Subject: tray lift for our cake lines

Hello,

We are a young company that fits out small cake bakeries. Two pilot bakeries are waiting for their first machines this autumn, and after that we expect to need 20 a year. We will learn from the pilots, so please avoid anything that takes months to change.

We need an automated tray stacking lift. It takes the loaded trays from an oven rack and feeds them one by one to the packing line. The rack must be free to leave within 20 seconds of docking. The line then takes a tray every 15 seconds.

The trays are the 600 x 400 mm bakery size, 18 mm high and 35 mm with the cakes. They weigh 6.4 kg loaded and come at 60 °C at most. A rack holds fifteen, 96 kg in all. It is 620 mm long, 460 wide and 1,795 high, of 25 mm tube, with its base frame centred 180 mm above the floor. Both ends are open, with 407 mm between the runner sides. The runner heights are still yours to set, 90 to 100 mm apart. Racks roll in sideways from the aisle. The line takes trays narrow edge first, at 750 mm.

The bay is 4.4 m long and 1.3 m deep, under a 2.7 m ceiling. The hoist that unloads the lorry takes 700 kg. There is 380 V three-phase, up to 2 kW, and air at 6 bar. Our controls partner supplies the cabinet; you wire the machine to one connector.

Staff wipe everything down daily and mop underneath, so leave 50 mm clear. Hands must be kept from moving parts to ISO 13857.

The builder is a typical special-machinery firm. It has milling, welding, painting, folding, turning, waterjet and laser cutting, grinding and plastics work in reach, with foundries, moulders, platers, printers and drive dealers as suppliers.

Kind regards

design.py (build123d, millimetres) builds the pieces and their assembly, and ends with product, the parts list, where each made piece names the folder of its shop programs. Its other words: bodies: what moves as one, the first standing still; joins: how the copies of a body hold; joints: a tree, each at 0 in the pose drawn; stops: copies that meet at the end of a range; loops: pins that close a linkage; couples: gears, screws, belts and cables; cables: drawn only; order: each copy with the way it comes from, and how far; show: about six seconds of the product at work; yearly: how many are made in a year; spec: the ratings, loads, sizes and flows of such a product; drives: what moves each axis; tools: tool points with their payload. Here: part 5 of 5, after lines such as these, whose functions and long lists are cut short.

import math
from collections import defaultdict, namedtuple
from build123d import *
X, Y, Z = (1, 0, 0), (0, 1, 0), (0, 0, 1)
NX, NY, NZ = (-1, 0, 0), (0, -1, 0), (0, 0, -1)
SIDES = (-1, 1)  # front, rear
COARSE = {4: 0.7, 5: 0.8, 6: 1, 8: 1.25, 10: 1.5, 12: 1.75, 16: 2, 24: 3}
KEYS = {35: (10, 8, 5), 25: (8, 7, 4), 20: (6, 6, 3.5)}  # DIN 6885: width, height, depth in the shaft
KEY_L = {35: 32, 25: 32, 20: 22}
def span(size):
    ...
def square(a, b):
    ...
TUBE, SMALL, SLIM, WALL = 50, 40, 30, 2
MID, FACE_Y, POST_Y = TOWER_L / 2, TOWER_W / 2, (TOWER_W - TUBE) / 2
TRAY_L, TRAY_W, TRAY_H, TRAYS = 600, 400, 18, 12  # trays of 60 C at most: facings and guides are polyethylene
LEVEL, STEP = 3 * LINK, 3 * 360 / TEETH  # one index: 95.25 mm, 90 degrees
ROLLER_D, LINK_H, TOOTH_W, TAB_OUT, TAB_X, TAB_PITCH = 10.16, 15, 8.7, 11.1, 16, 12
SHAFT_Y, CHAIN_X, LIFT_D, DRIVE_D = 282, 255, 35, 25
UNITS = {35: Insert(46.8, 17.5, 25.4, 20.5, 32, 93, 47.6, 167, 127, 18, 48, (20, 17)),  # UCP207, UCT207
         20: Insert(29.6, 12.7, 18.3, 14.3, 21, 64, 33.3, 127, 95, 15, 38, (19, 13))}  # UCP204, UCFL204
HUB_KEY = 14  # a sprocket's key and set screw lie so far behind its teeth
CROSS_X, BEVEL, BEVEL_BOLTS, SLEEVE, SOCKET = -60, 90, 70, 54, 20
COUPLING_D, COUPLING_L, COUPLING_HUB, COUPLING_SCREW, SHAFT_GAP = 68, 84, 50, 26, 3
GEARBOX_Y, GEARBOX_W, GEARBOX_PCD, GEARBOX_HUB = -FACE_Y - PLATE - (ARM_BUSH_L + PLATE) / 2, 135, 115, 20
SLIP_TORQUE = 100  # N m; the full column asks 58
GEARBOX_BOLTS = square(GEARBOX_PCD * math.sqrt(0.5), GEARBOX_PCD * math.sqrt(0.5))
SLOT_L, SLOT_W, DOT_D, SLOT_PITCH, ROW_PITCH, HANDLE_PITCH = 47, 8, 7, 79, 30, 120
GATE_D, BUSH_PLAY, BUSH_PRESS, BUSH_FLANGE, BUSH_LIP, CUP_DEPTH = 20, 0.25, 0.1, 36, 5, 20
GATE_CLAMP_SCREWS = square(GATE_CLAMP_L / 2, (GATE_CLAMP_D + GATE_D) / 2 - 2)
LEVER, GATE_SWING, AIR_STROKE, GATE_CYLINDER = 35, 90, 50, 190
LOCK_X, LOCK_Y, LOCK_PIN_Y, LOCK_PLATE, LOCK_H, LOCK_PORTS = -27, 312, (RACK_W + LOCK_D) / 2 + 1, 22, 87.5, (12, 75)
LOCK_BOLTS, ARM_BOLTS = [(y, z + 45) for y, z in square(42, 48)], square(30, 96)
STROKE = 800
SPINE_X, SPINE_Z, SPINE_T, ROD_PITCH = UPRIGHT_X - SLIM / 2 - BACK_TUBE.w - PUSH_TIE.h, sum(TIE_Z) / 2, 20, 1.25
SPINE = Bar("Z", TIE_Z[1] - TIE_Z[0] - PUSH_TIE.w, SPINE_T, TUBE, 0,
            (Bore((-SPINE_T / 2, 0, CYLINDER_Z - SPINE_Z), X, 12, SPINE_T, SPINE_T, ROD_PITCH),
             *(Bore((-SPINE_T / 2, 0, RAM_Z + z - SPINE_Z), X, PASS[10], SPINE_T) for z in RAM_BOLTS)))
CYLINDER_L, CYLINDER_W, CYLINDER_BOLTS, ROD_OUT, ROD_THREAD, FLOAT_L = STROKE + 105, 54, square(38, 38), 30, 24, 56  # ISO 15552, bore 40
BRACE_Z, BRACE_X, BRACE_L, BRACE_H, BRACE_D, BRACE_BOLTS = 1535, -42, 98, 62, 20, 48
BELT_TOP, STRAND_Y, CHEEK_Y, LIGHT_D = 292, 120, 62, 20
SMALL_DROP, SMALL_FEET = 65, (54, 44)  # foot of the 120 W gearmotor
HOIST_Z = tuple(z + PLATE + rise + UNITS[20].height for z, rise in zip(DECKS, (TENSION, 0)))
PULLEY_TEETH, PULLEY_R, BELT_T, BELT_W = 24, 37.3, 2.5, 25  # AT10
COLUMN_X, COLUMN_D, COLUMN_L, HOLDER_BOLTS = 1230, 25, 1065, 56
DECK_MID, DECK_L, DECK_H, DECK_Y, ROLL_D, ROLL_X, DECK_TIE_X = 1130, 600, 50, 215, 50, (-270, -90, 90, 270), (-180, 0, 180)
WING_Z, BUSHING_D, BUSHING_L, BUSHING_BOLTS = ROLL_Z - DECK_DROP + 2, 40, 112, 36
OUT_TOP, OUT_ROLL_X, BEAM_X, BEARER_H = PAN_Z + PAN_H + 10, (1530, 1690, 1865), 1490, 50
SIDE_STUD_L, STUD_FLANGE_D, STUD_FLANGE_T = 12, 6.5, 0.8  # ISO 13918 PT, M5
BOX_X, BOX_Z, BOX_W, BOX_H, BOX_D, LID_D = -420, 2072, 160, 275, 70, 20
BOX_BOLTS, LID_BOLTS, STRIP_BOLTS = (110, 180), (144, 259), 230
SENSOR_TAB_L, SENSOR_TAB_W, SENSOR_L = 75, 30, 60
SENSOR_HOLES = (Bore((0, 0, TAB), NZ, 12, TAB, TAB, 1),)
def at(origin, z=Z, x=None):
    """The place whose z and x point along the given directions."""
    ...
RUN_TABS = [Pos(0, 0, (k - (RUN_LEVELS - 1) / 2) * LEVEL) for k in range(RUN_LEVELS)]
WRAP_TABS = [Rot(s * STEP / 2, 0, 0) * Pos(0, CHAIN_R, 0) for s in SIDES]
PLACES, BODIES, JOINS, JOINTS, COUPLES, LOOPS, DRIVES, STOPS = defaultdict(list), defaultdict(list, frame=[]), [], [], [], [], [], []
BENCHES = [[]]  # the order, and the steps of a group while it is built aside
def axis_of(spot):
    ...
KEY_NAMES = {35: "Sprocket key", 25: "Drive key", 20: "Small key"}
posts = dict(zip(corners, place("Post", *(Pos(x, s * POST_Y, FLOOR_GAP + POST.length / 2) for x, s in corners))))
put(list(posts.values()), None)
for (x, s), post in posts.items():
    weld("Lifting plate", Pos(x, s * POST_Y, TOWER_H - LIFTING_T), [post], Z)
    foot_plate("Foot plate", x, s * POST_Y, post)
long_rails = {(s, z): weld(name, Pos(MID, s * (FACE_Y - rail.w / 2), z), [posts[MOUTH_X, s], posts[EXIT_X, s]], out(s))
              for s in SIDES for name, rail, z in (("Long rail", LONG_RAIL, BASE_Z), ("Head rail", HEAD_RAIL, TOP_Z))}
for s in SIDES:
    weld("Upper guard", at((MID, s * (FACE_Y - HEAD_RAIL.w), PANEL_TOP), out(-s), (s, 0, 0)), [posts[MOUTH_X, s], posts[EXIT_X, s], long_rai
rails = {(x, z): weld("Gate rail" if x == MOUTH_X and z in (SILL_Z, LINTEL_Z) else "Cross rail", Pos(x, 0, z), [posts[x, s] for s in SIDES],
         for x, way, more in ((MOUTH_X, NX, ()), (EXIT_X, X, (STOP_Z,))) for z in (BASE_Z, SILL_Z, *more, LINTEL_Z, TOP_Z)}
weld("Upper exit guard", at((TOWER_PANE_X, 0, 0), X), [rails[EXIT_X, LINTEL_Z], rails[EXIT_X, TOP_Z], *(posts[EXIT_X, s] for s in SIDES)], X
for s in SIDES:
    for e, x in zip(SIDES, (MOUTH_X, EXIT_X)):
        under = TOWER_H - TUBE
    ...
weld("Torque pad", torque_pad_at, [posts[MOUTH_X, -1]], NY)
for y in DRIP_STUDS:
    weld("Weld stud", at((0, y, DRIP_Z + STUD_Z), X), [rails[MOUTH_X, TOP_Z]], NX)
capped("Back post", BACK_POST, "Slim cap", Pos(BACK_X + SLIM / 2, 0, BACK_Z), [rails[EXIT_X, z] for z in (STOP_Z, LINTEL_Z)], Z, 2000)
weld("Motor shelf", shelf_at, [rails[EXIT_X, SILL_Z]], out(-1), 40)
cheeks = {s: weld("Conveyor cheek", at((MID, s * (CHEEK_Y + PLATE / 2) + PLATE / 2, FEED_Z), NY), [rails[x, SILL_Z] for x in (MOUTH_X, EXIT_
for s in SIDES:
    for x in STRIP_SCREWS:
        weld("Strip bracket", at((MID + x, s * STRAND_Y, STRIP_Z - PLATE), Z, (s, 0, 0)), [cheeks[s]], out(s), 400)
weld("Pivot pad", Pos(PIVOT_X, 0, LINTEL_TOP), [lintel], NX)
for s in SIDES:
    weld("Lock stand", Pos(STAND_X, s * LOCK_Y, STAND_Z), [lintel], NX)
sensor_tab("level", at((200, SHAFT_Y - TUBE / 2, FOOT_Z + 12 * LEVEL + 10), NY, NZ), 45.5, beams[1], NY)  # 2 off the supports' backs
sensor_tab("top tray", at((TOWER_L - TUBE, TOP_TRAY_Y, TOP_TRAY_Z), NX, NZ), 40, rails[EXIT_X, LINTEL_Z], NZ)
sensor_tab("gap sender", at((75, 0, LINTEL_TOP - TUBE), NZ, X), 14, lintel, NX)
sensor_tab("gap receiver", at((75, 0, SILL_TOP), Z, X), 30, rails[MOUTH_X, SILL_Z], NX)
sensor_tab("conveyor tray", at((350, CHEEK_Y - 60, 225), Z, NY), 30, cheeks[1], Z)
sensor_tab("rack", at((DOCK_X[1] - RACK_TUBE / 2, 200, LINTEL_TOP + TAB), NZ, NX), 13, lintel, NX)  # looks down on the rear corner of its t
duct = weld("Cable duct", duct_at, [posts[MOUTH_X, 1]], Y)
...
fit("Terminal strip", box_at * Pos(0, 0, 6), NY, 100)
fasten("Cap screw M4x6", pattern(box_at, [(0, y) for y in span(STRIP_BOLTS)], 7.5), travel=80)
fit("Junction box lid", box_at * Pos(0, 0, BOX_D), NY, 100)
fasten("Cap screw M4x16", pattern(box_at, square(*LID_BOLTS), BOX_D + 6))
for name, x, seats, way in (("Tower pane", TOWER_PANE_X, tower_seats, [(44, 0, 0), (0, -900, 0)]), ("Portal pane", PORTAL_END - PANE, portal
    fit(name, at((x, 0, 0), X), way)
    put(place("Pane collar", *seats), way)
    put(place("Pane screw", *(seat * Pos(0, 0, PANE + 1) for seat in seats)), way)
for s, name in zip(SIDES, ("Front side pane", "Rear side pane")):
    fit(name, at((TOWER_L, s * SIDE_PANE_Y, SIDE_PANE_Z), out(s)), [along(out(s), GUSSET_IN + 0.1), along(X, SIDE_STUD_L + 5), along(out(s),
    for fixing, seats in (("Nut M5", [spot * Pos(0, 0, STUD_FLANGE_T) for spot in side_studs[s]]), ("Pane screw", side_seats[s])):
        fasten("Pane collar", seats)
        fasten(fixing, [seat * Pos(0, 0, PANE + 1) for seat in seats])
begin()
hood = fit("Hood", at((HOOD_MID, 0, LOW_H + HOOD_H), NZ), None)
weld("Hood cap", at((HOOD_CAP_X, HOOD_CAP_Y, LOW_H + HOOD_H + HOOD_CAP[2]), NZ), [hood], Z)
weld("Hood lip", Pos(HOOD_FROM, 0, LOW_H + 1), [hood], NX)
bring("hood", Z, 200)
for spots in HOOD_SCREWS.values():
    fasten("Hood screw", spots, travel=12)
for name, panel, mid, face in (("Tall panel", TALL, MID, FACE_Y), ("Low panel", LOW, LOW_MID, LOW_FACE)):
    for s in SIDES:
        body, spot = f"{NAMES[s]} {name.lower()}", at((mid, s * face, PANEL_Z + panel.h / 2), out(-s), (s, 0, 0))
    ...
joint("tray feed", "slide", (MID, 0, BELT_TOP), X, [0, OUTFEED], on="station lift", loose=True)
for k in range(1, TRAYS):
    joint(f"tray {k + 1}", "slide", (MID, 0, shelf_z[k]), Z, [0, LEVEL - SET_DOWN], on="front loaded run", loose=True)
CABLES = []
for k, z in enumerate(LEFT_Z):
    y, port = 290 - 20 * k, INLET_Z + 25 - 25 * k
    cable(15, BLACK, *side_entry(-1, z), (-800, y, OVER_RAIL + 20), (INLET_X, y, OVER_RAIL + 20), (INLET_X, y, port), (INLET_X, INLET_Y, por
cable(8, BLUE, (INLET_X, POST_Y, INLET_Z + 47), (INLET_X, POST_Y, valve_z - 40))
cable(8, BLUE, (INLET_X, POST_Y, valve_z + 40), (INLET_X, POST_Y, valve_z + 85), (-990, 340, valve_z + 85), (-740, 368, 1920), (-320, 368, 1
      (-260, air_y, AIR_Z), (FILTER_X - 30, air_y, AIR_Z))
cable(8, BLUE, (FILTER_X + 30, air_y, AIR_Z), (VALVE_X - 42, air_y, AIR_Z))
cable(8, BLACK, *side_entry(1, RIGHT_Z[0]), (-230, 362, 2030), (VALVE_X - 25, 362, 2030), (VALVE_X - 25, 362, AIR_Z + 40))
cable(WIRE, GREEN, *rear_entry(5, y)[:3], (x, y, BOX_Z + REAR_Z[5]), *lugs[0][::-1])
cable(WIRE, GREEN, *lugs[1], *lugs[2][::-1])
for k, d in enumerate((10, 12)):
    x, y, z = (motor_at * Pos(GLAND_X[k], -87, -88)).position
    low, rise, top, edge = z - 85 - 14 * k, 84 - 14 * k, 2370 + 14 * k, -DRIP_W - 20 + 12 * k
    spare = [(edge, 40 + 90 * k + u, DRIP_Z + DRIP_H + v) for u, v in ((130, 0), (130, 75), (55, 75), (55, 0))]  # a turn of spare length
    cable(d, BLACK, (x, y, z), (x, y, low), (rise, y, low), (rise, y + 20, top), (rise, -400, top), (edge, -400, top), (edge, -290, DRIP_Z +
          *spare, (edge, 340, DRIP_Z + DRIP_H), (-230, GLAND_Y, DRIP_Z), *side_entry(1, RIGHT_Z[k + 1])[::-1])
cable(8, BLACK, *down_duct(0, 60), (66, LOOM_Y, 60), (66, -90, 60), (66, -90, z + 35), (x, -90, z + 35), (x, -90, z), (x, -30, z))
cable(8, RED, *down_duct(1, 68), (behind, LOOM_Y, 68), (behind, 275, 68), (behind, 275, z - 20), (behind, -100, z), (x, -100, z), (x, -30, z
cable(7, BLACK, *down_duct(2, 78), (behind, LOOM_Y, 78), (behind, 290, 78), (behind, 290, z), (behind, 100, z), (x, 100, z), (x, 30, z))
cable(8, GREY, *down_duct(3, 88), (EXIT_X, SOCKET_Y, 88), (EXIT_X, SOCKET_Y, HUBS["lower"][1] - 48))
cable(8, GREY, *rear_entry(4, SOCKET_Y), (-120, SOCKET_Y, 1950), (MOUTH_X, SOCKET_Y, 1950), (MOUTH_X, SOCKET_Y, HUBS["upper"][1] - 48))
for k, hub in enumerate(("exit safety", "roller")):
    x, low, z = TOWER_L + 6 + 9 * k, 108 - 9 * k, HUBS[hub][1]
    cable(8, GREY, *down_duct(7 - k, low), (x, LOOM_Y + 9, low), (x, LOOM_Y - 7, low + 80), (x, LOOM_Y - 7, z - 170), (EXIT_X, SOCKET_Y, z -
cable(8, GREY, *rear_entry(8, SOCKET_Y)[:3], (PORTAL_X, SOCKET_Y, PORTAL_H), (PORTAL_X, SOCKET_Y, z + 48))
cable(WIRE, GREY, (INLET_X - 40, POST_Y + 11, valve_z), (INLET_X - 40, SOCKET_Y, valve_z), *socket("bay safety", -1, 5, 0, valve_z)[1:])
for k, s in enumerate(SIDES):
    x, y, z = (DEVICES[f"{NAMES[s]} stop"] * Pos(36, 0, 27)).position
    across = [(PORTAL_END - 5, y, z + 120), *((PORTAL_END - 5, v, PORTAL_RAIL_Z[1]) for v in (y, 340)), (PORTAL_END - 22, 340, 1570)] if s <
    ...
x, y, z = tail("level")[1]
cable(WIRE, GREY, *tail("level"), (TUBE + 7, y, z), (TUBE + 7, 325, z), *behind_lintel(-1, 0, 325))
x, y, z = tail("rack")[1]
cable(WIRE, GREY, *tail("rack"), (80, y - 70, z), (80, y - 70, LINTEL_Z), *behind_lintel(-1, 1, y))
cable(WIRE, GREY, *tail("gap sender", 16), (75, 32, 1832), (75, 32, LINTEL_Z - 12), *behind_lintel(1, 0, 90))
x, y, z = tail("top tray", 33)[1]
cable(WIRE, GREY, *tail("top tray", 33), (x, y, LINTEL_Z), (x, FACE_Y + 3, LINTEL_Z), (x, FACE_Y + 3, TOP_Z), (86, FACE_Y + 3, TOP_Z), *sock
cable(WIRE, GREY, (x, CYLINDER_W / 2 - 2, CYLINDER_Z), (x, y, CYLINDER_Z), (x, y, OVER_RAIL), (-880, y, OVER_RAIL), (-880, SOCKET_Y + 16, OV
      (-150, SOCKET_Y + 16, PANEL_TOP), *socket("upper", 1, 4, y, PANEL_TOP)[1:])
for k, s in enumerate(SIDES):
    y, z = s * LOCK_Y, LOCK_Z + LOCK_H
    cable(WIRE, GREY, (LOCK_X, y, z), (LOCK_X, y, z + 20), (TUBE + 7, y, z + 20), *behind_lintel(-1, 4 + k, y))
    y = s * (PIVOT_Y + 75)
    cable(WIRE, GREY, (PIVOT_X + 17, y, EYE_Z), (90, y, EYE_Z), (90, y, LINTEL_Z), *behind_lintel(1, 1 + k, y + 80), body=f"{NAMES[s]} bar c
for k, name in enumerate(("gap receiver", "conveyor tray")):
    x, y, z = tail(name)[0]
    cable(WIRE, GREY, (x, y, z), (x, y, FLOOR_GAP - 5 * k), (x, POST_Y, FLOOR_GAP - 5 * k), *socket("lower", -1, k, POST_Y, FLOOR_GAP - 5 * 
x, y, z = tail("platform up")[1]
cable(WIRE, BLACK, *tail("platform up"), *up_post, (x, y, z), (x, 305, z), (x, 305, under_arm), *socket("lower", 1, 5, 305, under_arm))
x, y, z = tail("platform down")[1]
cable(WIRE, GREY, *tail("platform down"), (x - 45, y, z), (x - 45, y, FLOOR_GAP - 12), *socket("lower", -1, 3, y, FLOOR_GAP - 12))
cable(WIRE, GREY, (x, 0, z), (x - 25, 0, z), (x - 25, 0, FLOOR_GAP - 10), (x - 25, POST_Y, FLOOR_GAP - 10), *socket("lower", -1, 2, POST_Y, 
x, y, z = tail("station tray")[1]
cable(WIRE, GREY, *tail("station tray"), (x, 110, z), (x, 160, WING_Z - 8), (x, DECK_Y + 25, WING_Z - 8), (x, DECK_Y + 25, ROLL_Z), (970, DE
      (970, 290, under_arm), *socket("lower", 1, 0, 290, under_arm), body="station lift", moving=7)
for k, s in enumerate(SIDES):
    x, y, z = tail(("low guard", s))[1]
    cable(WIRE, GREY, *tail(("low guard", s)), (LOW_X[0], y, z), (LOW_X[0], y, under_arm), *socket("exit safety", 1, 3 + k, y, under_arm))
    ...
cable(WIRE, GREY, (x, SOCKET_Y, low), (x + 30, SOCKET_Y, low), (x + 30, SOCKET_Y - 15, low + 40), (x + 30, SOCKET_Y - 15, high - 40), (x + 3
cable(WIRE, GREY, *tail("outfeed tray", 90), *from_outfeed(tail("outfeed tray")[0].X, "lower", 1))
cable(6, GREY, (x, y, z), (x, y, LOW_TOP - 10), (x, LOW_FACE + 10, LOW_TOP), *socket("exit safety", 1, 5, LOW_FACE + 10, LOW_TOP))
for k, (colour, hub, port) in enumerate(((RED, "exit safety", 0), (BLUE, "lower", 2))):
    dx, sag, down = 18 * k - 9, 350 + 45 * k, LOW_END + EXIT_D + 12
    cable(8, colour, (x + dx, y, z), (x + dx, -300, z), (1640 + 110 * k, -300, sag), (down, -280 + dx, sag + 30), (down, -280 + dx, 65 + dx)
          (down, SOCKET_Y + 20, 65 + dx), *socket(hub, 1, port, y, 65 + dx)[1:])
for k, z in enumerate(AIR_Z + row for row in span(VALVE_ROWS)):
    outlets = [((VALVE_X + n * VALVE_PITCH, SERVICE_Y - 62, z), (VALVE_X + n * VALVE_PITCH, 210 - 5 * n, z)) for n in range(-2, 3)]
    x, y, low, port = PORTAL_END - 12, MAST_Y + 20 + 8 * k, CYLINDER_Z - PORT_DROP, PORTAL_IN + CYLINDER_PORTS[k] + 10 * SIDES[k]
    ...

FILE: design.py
# ======== Parts list
STAINLESS = [
    "Post", "Long rail", "Head rail", "Cross rail", "Gate rail", "Riser", "Guide arm", "Guide bar", "Take-up slide", "Take-up spacer", "Panel rail",
    "Panel stiffener", "Stop bar", "Gate spindle", "Portal post", "Portal beam", "Rack guide", "Rack arm", "Upright", "Back tube", "Pusher tie",
    "Top tie", "Spine", "Brace rod", "Back post", "Low post", "Low rail", "Low cross rail", "Low arm", "Deck tie", "Pan leg", "Pan tie", "Cable duct",
    "Guide tie", "Take-up lug", "Take-up keeper", "Lock stand", "Sensor flag", "Pan bearer", "Pan cross rail", "Head shaft", "Foot shaft",
    "Cross shaft", "Stub shaft", "Drive shaft", "Conveyor idler shaft", "Conveyor drive shaft", "Station idler shaft", "Station drive shaft",
    "Small cap", "Slim cap", "Tie cap", "Foot plate", "Small foot plate", "Eye plate", "Gusset", "Head plate", "Torque plate", "Gate lever",
    "Pivot pad", "Lock arm", "Brace plate", "Conveyor cheek", "Strip bracket", "Motor shelf", "Bearing pad", "Column foot", "Column head",
    "Deck side", "Deck wing", "Clamp post", "Hood tab", "Pan end", "Service plate", "Sensor tab", "Device plate", "Support", "Anchor", "Tall panel",
    "Panel stile", "Low panel", "Drip pan", "Hood", "Outfeed pan", "Take-up bridge", "Stop blade", "Lock pin", "Mast", "Guide hanger", "Ram",
    "Ram sheath", "Guard lug", "Ram cap", "Ram plate", "Ram case side", "Ram case end", "Ram case cover", "Cylinder plate", "Lifting plate",
    "Guide beam", "Beam end", "Torque pad", "Tray stop", "Roller arm", "Roller bearer", "Exit guard", "Oil tray", "Hood cap",
    "Hood lip", "Upper guard", "Upper exit guard"]


def made(name, material, finish):
    return {"folder": name.lower().replace(" ", "_").replace("-", "_"), "material": material, "finish": finish}


def bought(what, grams, finish="stainless steel", material="stainless steel 304", threads=(), **more):
    return {"bought": what, "grams": grams, "finish": finish, "material": material, **({"threads": list(threads)} if threads else {}), **more}


def standard(what):
    return {"bought": what, "finish": "stainless steel", "material": "stainless steel 304"}


def thread(d, start, along, length, male=False, pitch=None):
    return {"male": male, "d": d, "pitch": pitch or COARSE[d], "from": tuple(start), "to": tuple(Vector(start) + Vector(along) * length)}


def tab_threads(tabs):
    spots = [tab * at((TAB_X, TAB_OUT, z), NY) for tab in tabs for z in span(TAB_PITCH)]
    return [thread(5, spot.position, axis_of(spot), 6) for spot in spots]


def bearing_unit(name, what, d, grams, threads=()):
    u = UNITS[d]
    return {name: bought(what, 0.8 * grams, threads=threads), name + " ring": bought(what, 0.2 * grams, threads=[thread(6, (u.screw, 0, d / 2), Z, (u.ring - d) / 2)])}


def bevel_unit(s, hand):
    what, (box, sleeve, output) = f"bevel gearbox 1:1, size 90, hollow shafts 25, 100 N m, keyways in line, {hand}", BEVELS[s]
    return {box: bought(what, 3000, "#3b3f44 paint", "cast iron", [thread(8, (x, y, -BEVEL / 2), Z, 14) for x, y in square(BEVEL_BOLTS, BEVEL_BOLTS)]),
            sleeve: bought(what, 700, "steel", STEEL), output: bought(what, 450, "steel", STEEL)}


def fine_tapped(name, holes):
    return {name: {**made(name, "stainless steel 304", "stainless steel"),
                   "threads": [thread(hole.d, hole.at, hole.along, hole.thread, pitch=hole.pitch) for hole in holes if hole.thread]}}


def small_unit(name, what, grams):
    return {name: bought(what, grams, BLUE_GREY, ALLOY, [thread(6, (x, y, -SMALL_DROP), Z, 13) for x, y in square(*SMALL_FEET)]), name + " output": bought(what, 450, "steel", STEEL)}


ALLOY, STEEL, BLUE_GREY, PALE = "aluminium 6061-T6", "steel C45", "#8ea3ad paint", "#c9cfc9 plastic"
LIFT_CHAIN = "stainless roller chain C2050, 144 links, A2 attachment with two M5 press nuts on every third, in matched sets of four"
LIFT_GEAR = f"helical-worm gearbox 60:1, hollow shaft 25, with 4-pole motor 380 V 750 W, brake 5 N m and encoder; torque limiter in the wheel, set to {SLIP_TORQUE} N m"
GATE_CLAMP = f"two-piece rigid clamp coupling, bore {GATE_D}"
MOTOR_ROLLER, IDLER = "drum motor roller 50 x 430, 24 V 20 W, polyurethane-lagged, with planetary gear, driver and Hall encoder", "conveyor roller 50 x 430 with ball bearings"
PUSH = "air cylinder ISO 15552, bore 40, stroke 800, 6 bar, cushioned, with piloted check valves, flow controls and two reed switches"
SWING = "round air cylinder, bore 32, stroke 50, 6 bar, with bushed rear eye and rod eye, and two reed switches"
LOCK = "guided compact air cylinder, bore 32, stroke 50, 6 bar, with two guide rods, a piloted check valve on the rod side and two reed switches"
ENCLOSURE, STOP = "junction box 160 x 275 x 90, IP65, with cable glands", "emergency stop button in box, two NC contacts, 24 V"

product = {
    "name": "Automated tray stacking lift",
    "yearly": 20,
    "pieces": {
        **{name: made(name, "stainless steel 304", "stainless steel") for name in STAINLESS},
        **{name: made(name, "HDPE", "white plastic") for name in ("Chain guide", "Lipped chain guide", "Wear strip", "Facing")},
        **{name: made(name, "acetal (POM)", "white plastic") for name in ("Gate bush", "Gate cup", "Ram roller")},
        **{name: made(name, "PET", "clear") for name in ("Tower pane", "Portal pane", "Front side pane", "Rear side pane")},
        **fine_tapped("Sensor tab", SENSOR_HOLES),
        **fine_tapped("Spine", SPINE.holes),
        "Levelling foot": bought("levelling foot M16 x 90, pad 40", 220, threads=[thread(16, (0, 0, 25), Z, 65, True)]),
        "Lifting eye": bought("eye bolt DIN 580 M8", 60, threads=[thread(8, (0, 0, 0), NZ, 13, True)]),
        "Bow handle": bought("bow handle, 120 between M6 holes", 60, "black paint", ALLOY, [thread(6, (0, y, 0), Z, 13) for y in span(HANDLE_PITCH)]),
        "Panel pin": bought("weld pin 6 x 12 with wide flange", 4),
        "Weld stud": bought("weld stud ISO 13918 PT M8 x 12", 5, threads=[thread(8, (0, 0, 0), NZ, 12, True)]),
        **bearing_unit("Head bearing", "pillow block ball bearing UCP207, sealed", 35, 1600),
        **bearing_unit("Take-up bearing", "take-up ball bearing UCT207, sealed", 35, 1650, [thread(12, (0, 0, 78), NZ, 20)]),
        **bearing_unit("Flange bearing", "flange ball bearing UCFL204, sealed", 20, 450),
        **bearing_unit("Station bearing", "pillow block ball bearing UCP204, sealed", 20, 660),
        "Lift sprocket": bought("sprocket C2050, 12 teeth, bore 35 H7 with keyway", 1150, threads=[thread(8, (-HUB_KEY, LIFT_D / 2, 0), Y, 12.5)]),
        "Lift chain": bought(LIFT_CHAIN, 1300),
        "Chain run": bought(LIFT_CHAIN, 1450, threads=tab_threads(RUN_TABS)),
        "Chain wrap": bought(LIFT_CHAIN, 120, threads=tab_threads(WRAP_TABS)),
        "Conveyor sprocket": bought("sprocket 08B, 19 teeth, bore 20 H7 with keyway", 620, threads=[thread(8, (HUB_KEY, LIGHT_D / 2, 0), Y, 20)]),
        "Conveyor chain": bought("stainless roller chain 08B, 114 links", 1000),
        "Belt pulley": bought("timing pulley AT10, 24 teeth, bore 20 H7 with keyway", 380, "aluminium", ALLOY, [thread(8, (-24, LIGHT_D / 2, 0), Y, 14)]),
        "Toothed belt": bought(f"toothed belt 25 AT10 x {2 * (HOIST_Z[1] - HOIST_Z[0]) + 10 * PULLEY_TEETH:.0f}, steel cord", 350, "white plastic", "TPU"),
        "Belt clamp": bought("belt clamp plate 25 AT10, 14 teeth", 180, "aluminium", ALLOY),
        "Shaft coupling": bought("single disc coupling 68 x 84, 120 N m, bores 25 H7 with keyways in line", 1150,
                                 threads=[thread(8, (s * COUPLING_SCREW, DRIVE_D / 2, 0), Y, 12.5) for s in SIDES]),
        "Gate coupling": bought(GATE_CLAMP, 185, threads=[thread(6, (x, y, -0.75), NZ, 14) for x, y in GATE_CLAMP_SCREWS]),
        "Gate coupling cap": bought(GATE_CLAMP, 185),
        **bevel_unit(-1, "gear arrangement A: driving gear on the right, seen on the output"),
        **bevel_unit(1, "gear arrangement B: driving gear on the left, seen on the output"),
        "Bevel shim": bought("pack of shim rings DIN 988 8 x 14, 0.1 to 1 thick", 2),
        "Motor shim": bought("pack of shim rings DIN 988 6 x 12, 0.1 to 1 thick", 1),
        "Torque bush": bought("bonded torque-arm bush 12 x 25 x 14, steel sleeves", 22, "blackened steel", "mild steel S235"),
        "Gearbox": bought(LIFT_GEAR, 14000, BLUE_GREY, "cast iron", [thread(8, (x, 0, z), NY, 18) for x, z in GEARBOX_BOLTS]),
        "Gearbox wheel": bought(LIFT_GEAR, 2900, "steel", STEEL, [thread(8, (-GEARBOX_HUB, -DRIVE_D / 2, 0), NY, 10)]),
        "Gearbox worm": bought(LIFT_GEAR, 1400, "steel", "case-hardening steel 16MnCr5"),
        "Lift motor": bought(LIFT_GEAR, 10000, "#76878f paint", ALLOY),
        "Lift rotor": bought(LIFT_GEAR, 4000, "steel", STEEL),
        "Lift brake": bought(LIFT_GEAR, 2000, "blackened steel", STEEL),
        "Lift encoder": bought(LIFT_GEAR, 300, "aluminium", ALLOY),
        "Terminal box": bought(LIFT_GEAR, 600, "#d3dbe2 paint", ALLOY),
        **small_unit("Conveyor gearmotor", "worm gear motor 380 V 120 W, 20:1, hollow shaft 20, with encoder", 5200),
        **small_unit("Station gearmotor", "worm gear motor 380 V 120 W, 20:1, hollow shaft 20, with brake 2 N m and encoder", 6600),
        "Roller motor": bought(MOTOR_ROLLER, 1100, threads=[thread(12, (s * DECK_Y, 0, 0), (s, 0, 0), 16, True) for s in SIDES]),
        "Driven roller": bought(MOTOR_ROLLER, 850, "dark grey plastic"),
        "Idler axle": bought(IDLER, 450, threads=[thread(12, (s * DECK_Y, 0, 0), (s, 0, 0), 16, True) for s in SIDES]),
        "Idler roller": bought(IDLER, 850),
        "Pusher cylinder": bought(PUSH, 2300, "aluminium", ALLOY, [thread(6, (0, y, z), NX, 16) for y, z in CYLINDER_BOLTS]),
        "Pusher piston rod": bought(PUSH, 1500, "chrome", threads=[thread(12, (ROD_OUT, 0, 0), X, ROD_THREAD, True, ROD_PITCH)]),
        "Floating joint": bought("self-aligning rod coupler M12 x 1.25", 220,
                                 threads=[thread(12, (0, 0, 0), NZ, ROD_THREAD, True, ROD_PITCH), thread(12, (0, 0, FLOAT_L), NZ, 22, pitch=ROD_PITCH)]),
        "Rod nut": standard("ISO4035 M12x1.25"),
        "Roller screw, thread lock": bought("shoulder screw ISO 7379 16 x 80, M12", 175, threads=[thread(12, (0, 0, 0), NZ, 18, True)]),
        "Sheath plug": bought("ribbed end plug for tube 120 x 80 x 1.5", 50, "black plastic", "LDPE"),
        "Gate cylinder": bought(SWING, 330),
        "Gate piston rod": bought(SWING, 190, "chrome"),
        "Lock cylinder": bought(LOCK, 1100, "aluminium", ALLOY, [thread(8, (s * 24, y, z), (-s, 0, 0), 16) for s in SIDES for y, z in LOCK_BOLTS]),
        "Lock piston rod": bought(LOCK, 1000, "chrome", STEEL, [thread(8, (x, y, -LOCK_PLATE), Z, 12) for x, y in ARM_BOLTS]),
        "Column": bought("hardened and ground linear shaft 25 h6 x 1065, one end tapped M10", 4080, "chrome", "stainless steel 420", [thread(10, (0, 0, 0), Z, 22)]),
        "Ball bushing": bought("flanged linear ball bearing LMK25LUU", 540, "steel", "stainless steel 420"),
        "Column holder": bought("flange shaft support SHF25", 80, "aluminium", ALLOY, [thread(6, (0, COLUMN_D / 2, COLUMN_D - 6), Y, 7.5)]),
        "Brace holder": bought("flange shaft support SHF20", 50, "aluminium", ALLOY, [thread(6, (0, BRACE_D / 2, BRACE_D - 6), Y, 7.5)]),
        "Stop collar": bought("set collar DIN 705 A 25 with buffer ring", 100, threads=[thread(8, (-COLUMN_D / 2, 0, 13), NX, 7.5)]),
        "Junction box": bought(ENCLOSURE, 650, PALE, "PC V0", [*(thread(4, (x, y, BOX_D), NZ, 14) for x, y in square(*LID_BOLTS)), *(thread(4, (0, y, 6), NZ, 5.5) for y in span(STRIP_BOLTS))]),
        "Junction box lid": bought("lid of the " + ENCLOSURE, 260, PALE, "PC V0"),
        "Terminal strip": bought("27 triple-deck terminal blocks 500 V 20 A, with earth blocks, on rail EN 60715", 600, "grey plastic", "PA6 V0"),
        "Filter regulator": bought("air filter regulator G1/4 with gauge and backflow valve", 300, "white paint", ALLOY),
        "Valve block": bought("manifold with five 5/2 solenoid valves 24 V 5 W", 750, "aluminium", ALLOY),
        **{name: bought(what, 30, threads=[thread(12, (0, 0, 6), Z, SENSOR_L - 8, True, 1)]) for name, what in (
            ("Level sensor", "inductive sensor M12, range 4 mm on all metals, 24 V"), ("Guard switch", "inductive safety sensor M12, range 4 mm on all metals, 24 V"),
            ("Photocell", "photoelectric sensor M12, 24 V"), ("Safety beam", "single-beam safety light barrier M12, 24 V; one sends, one receives"))},
        **{f"Light curtain {end}": bought(f"safety light curtain type 4, 14 mm resolution, 1600 high, 24 V, {end}", 750, "aluminium", ALLOY) for end in ("sender", "receiver")},
        "Safety hub": bought("passive two-channel safety distributor, 12 keyed M12 sockets, 24 V 4 A", 180, "#e8c41c plastic", "PBT-GF30"),
        "Roller hub": bought("power and signal distributor for drum rollers, two groups, 12 keyed M12 sockets, 24 V 12 A", 180, "black plastic", "PBT-GF30"),
        "Soft-start valve": bought("soft-start and dump solenoid valve G1/4, 24 V 3 W", 350, "aluminium", ALLOY),
        "Sensor hub": bought("IO-Link input and output hub, 12 keyed M12 sockets, 24 V 4 A", 180, "black plastic", "PBT-GF30"),
        "Stop box": bought(STOP, 160, "#e8c41c plastic", "PC"),
        "Stop button": bought(STOP, 30, "#c0281e plastic", "PC"),
        "Connector": bought("keyed heavy-duty modular connector, 500 V 16 A, with signal and air modules", 420, "grey paint", ALLOY),
        **{name: bought(f"parallel key DIN 6885 A {KEYS[d][0]} x {KEYS[d][1]} x {KEY_L[d]}", round(KEYS[d][0] * KEYS[d][1] * KEY_L[d] * 0.0075)) for d, name in KEY_NAMES.items()},
        "Shoulder screw": bought("shoulder screw ISO 7379 10 x 16, M8, 12.9, nickel-plated, thread lock", 24, "steel", "alloy steel 42CrMo4", threads=[thread(8, (0, 0, 0), NZ, 13, True)]),
        "Jack screw": standard("ROD M12x90"),
        "Tension stud, thread lock": standard("ROD M10x60"),
        "Blanking screw, thread lock": standard("ISO4026 M12x12"),
        "Drain socket": bought("weld-on hose tail 33.7 x 40", 85),
        "Pane collar": bought("flanged spacer 5.2 x 7 x 4, flange 16", 2),
        "Pane screw": standard("ISO7380 M5x10"),
        "Pane stud": bought(f"weld stud ISO 13918 PT M5 x {SIDE_STUD_L}", 2, threads=[thread(5, (0, 0, -STUD_FLANGE_T), NZ, SIDE_STUD_L - STUD_FLANGE_T, True)]),
        "Cover screw": standard("ISO7380 M5x8"),
        "Support screw, thread lock": standard("ISO7380 M5x8"),
        "Guide screw, thread lock": bought("shoulder screw 8 x 12, thread M6 x 9", 12, threads=[thread(6, (0, 0, 0), NZ, 9, True)]),
        "Rivet nut": bought("knurled blind rivet nut M6, thin head", 4, threads=[thread(6, (0, 0, 0), NZ, 12)]),
        "Grommet": bought("membrane grommet for hole 11, cable 4 to 8", 1, "black rubber", "rubber EPDM"),
        "Duct guard": bought("ribbed edge bush for tube 50 x 30 x 1", 4, "black rubber", "rubber EPDM"),
        "Earth lug": bought("ring cable lug M8, 6 mm2, for the earth wire", 3, "steel", "copper"),
        "Collar screw": standard("ISO4026 M8x8"),
        "Hood screw": standard("ISO7380 M5x8"),
        "Handle screw": standard("ISO7380 M6x12"),
        "Grub screw": standard("ISO4026 M6x6"),
        "Hub screw": standard("ISO4026 M8x12"),
        "Sensor nut": standard("ISO4035 M12x1"),

        **{name: standard(name.replace(kind, norm)) for kind, norm in (("Cap screw", "ISO4762"), ("Bolt", "ISO4017"), ("Nut", "ISO4032"), ("Washer", "ISO7089"))
           for name in PLACES if name.startswith(kind)},
        "Washer M12": bought("heavy washer DIN 7349 M12, 13 x 30 x 6", 27),
        "Tray": bought("baking tray 600 x 400", 1400, "#2b2c29 paint", "aluminium 5052-H32", prop=True),
        "Cakes": bought("54 cakes", 4600, "#d9c36c paint", "cake", prop=True),
    },
    "bodies": BODIES,
    "joins": JOINS,
    "joints": JOINTS,
    "stops": STOPS,
    "loops": LOOPS,
    "couples": COUPLES,
    "drives": DRIVES,
    # The lift's 96 kg are the rack's fifteen trays at 6.4 kg, spread over the supports of both loaded runs; given at one of them
    "tools": [{"on": "Support-8", "at": (MID, 10 - TRAY_W / 2, shelf_z[7]), "payload_kg": 96},
              {"on": "Deck tie-2", "at": (DECK_MID, 0, WING_Z + SLIM), "payload_kg": 6}],
    # The cabinet is left out. It holds the isolator, a breaker for each inverter, the 24 V supply with a fuse for each line, the controller,
    # the safety relay and its contactors, and feeds the machine through the connector on the rear portal post:
    #   380 V 3-phase, 2.1 A, inverter 1 -> lift motor (4 x 1.5 mm2)      24 V 1 A, safety relay -> lift brake; encoder -> inverter 1 (10 mm cable)
    #   380 V 3-phase, 0.5 A, inverter 2 -> conveyor motor (4 x 0.75 mm2, in the duct); its encoder -> lower hub
    #   380 V 3-phase, 0.5 A, inverter 3 -> station motor (4 x 0.75 mm2, in the duct); its 24 V brake and encoder (7 mm cable)
    #   24 V 4 A, controller -> valve block (five valves, 1.1 A), upper hub (level, top tray, gap, rack, reed switches),
    #                           lower hub (gap; conveyor, station and outfeed trays; platform up and down; signals to the line)
    #   24 V 10 A, safety relay's contactors -> roller hub (2.5 mm2, in the duct) -> four motor rollers, 6.7 A at their peak
    #       two outputs of the lower hub, with its 0 V -> roller hub -> the run inputs of the platform's pair and of the outfeed's pair
    #   24 V 4 A, safety relay -> two channels, by a cable of its own, to each safety hub:
    #       bay: front and rear stop buttons, both light curtains, the tall guards' switches, the coil of the soft-start valve
    #       exit: stop button, the low guards' switches, exit beam, the line's stop circuit
    #   Any of these opens the relay, which cuts the inverters and the rollers, drops the brakes and vents the air; it is reset by hand at the cabinet.
    #   Only the exit beam, which each tray breaks, cuts no more than the station's hoist. The check valves hold the pusher where it stands, with both sides filled,
    #   and keep the rack locks up while a rack passes the light curtain.
    #   Earth -> terminal strip -> each motor by its cable's fourth core; tower and station by wires of their own, on welded studs
    #   Air, 6 bar -> soft-start and dump valve -> filter regulator -> valve block -> two tubes to each of the five cylinders
    #       the valve block vents back through the regulator's backflow valve
    "cables": CABLES,
    "order": BENCHES[0],
    "show": [
        {"move": {"front rack lock": AIR_STROKE, "rear rack lock": AIR_STROKE, "front stop bar": GATE_SWING, "rear stop bar": GATE_SWING}, "seconds": 0.6},
        {"move": {"pusher": STROKE, **SPOOLS}, "seconds": 1.4},
        {"move": {"pusher": 0, **dict.fromkeys(SPOOLS, 0), "conveyor": 1080, "tray feed": DECK_MID - MID, **dict.fromkeys(ROLLERS, 1660)}, "seconds": 1.6},
        {"move": {"front rack lock": 0, "rear rack lock": 0, "front stop bar": 0, "rear stop bar": 0}, "seconds": 0.5},
        {"move": {"lift": STEP * SET_DOWN / LEVEL, "station lift": OUT_TOP - BELT_TOP}, "seconds": 1.3},
        {"move": {"lift": STEP, "tray 2": LEVEL - SET_DOWN}, "seconds": 0.5},
        {"move": {"tray feed": OUTFEED, **dict.fromkeys(ROLLERS, 3220), **dict.fromkeys(OUT_ROLLERS, 1560)}, "seconds": 1}],
    "spec": {"grams": 602000, "volts": 380, "watts": 2000},
}
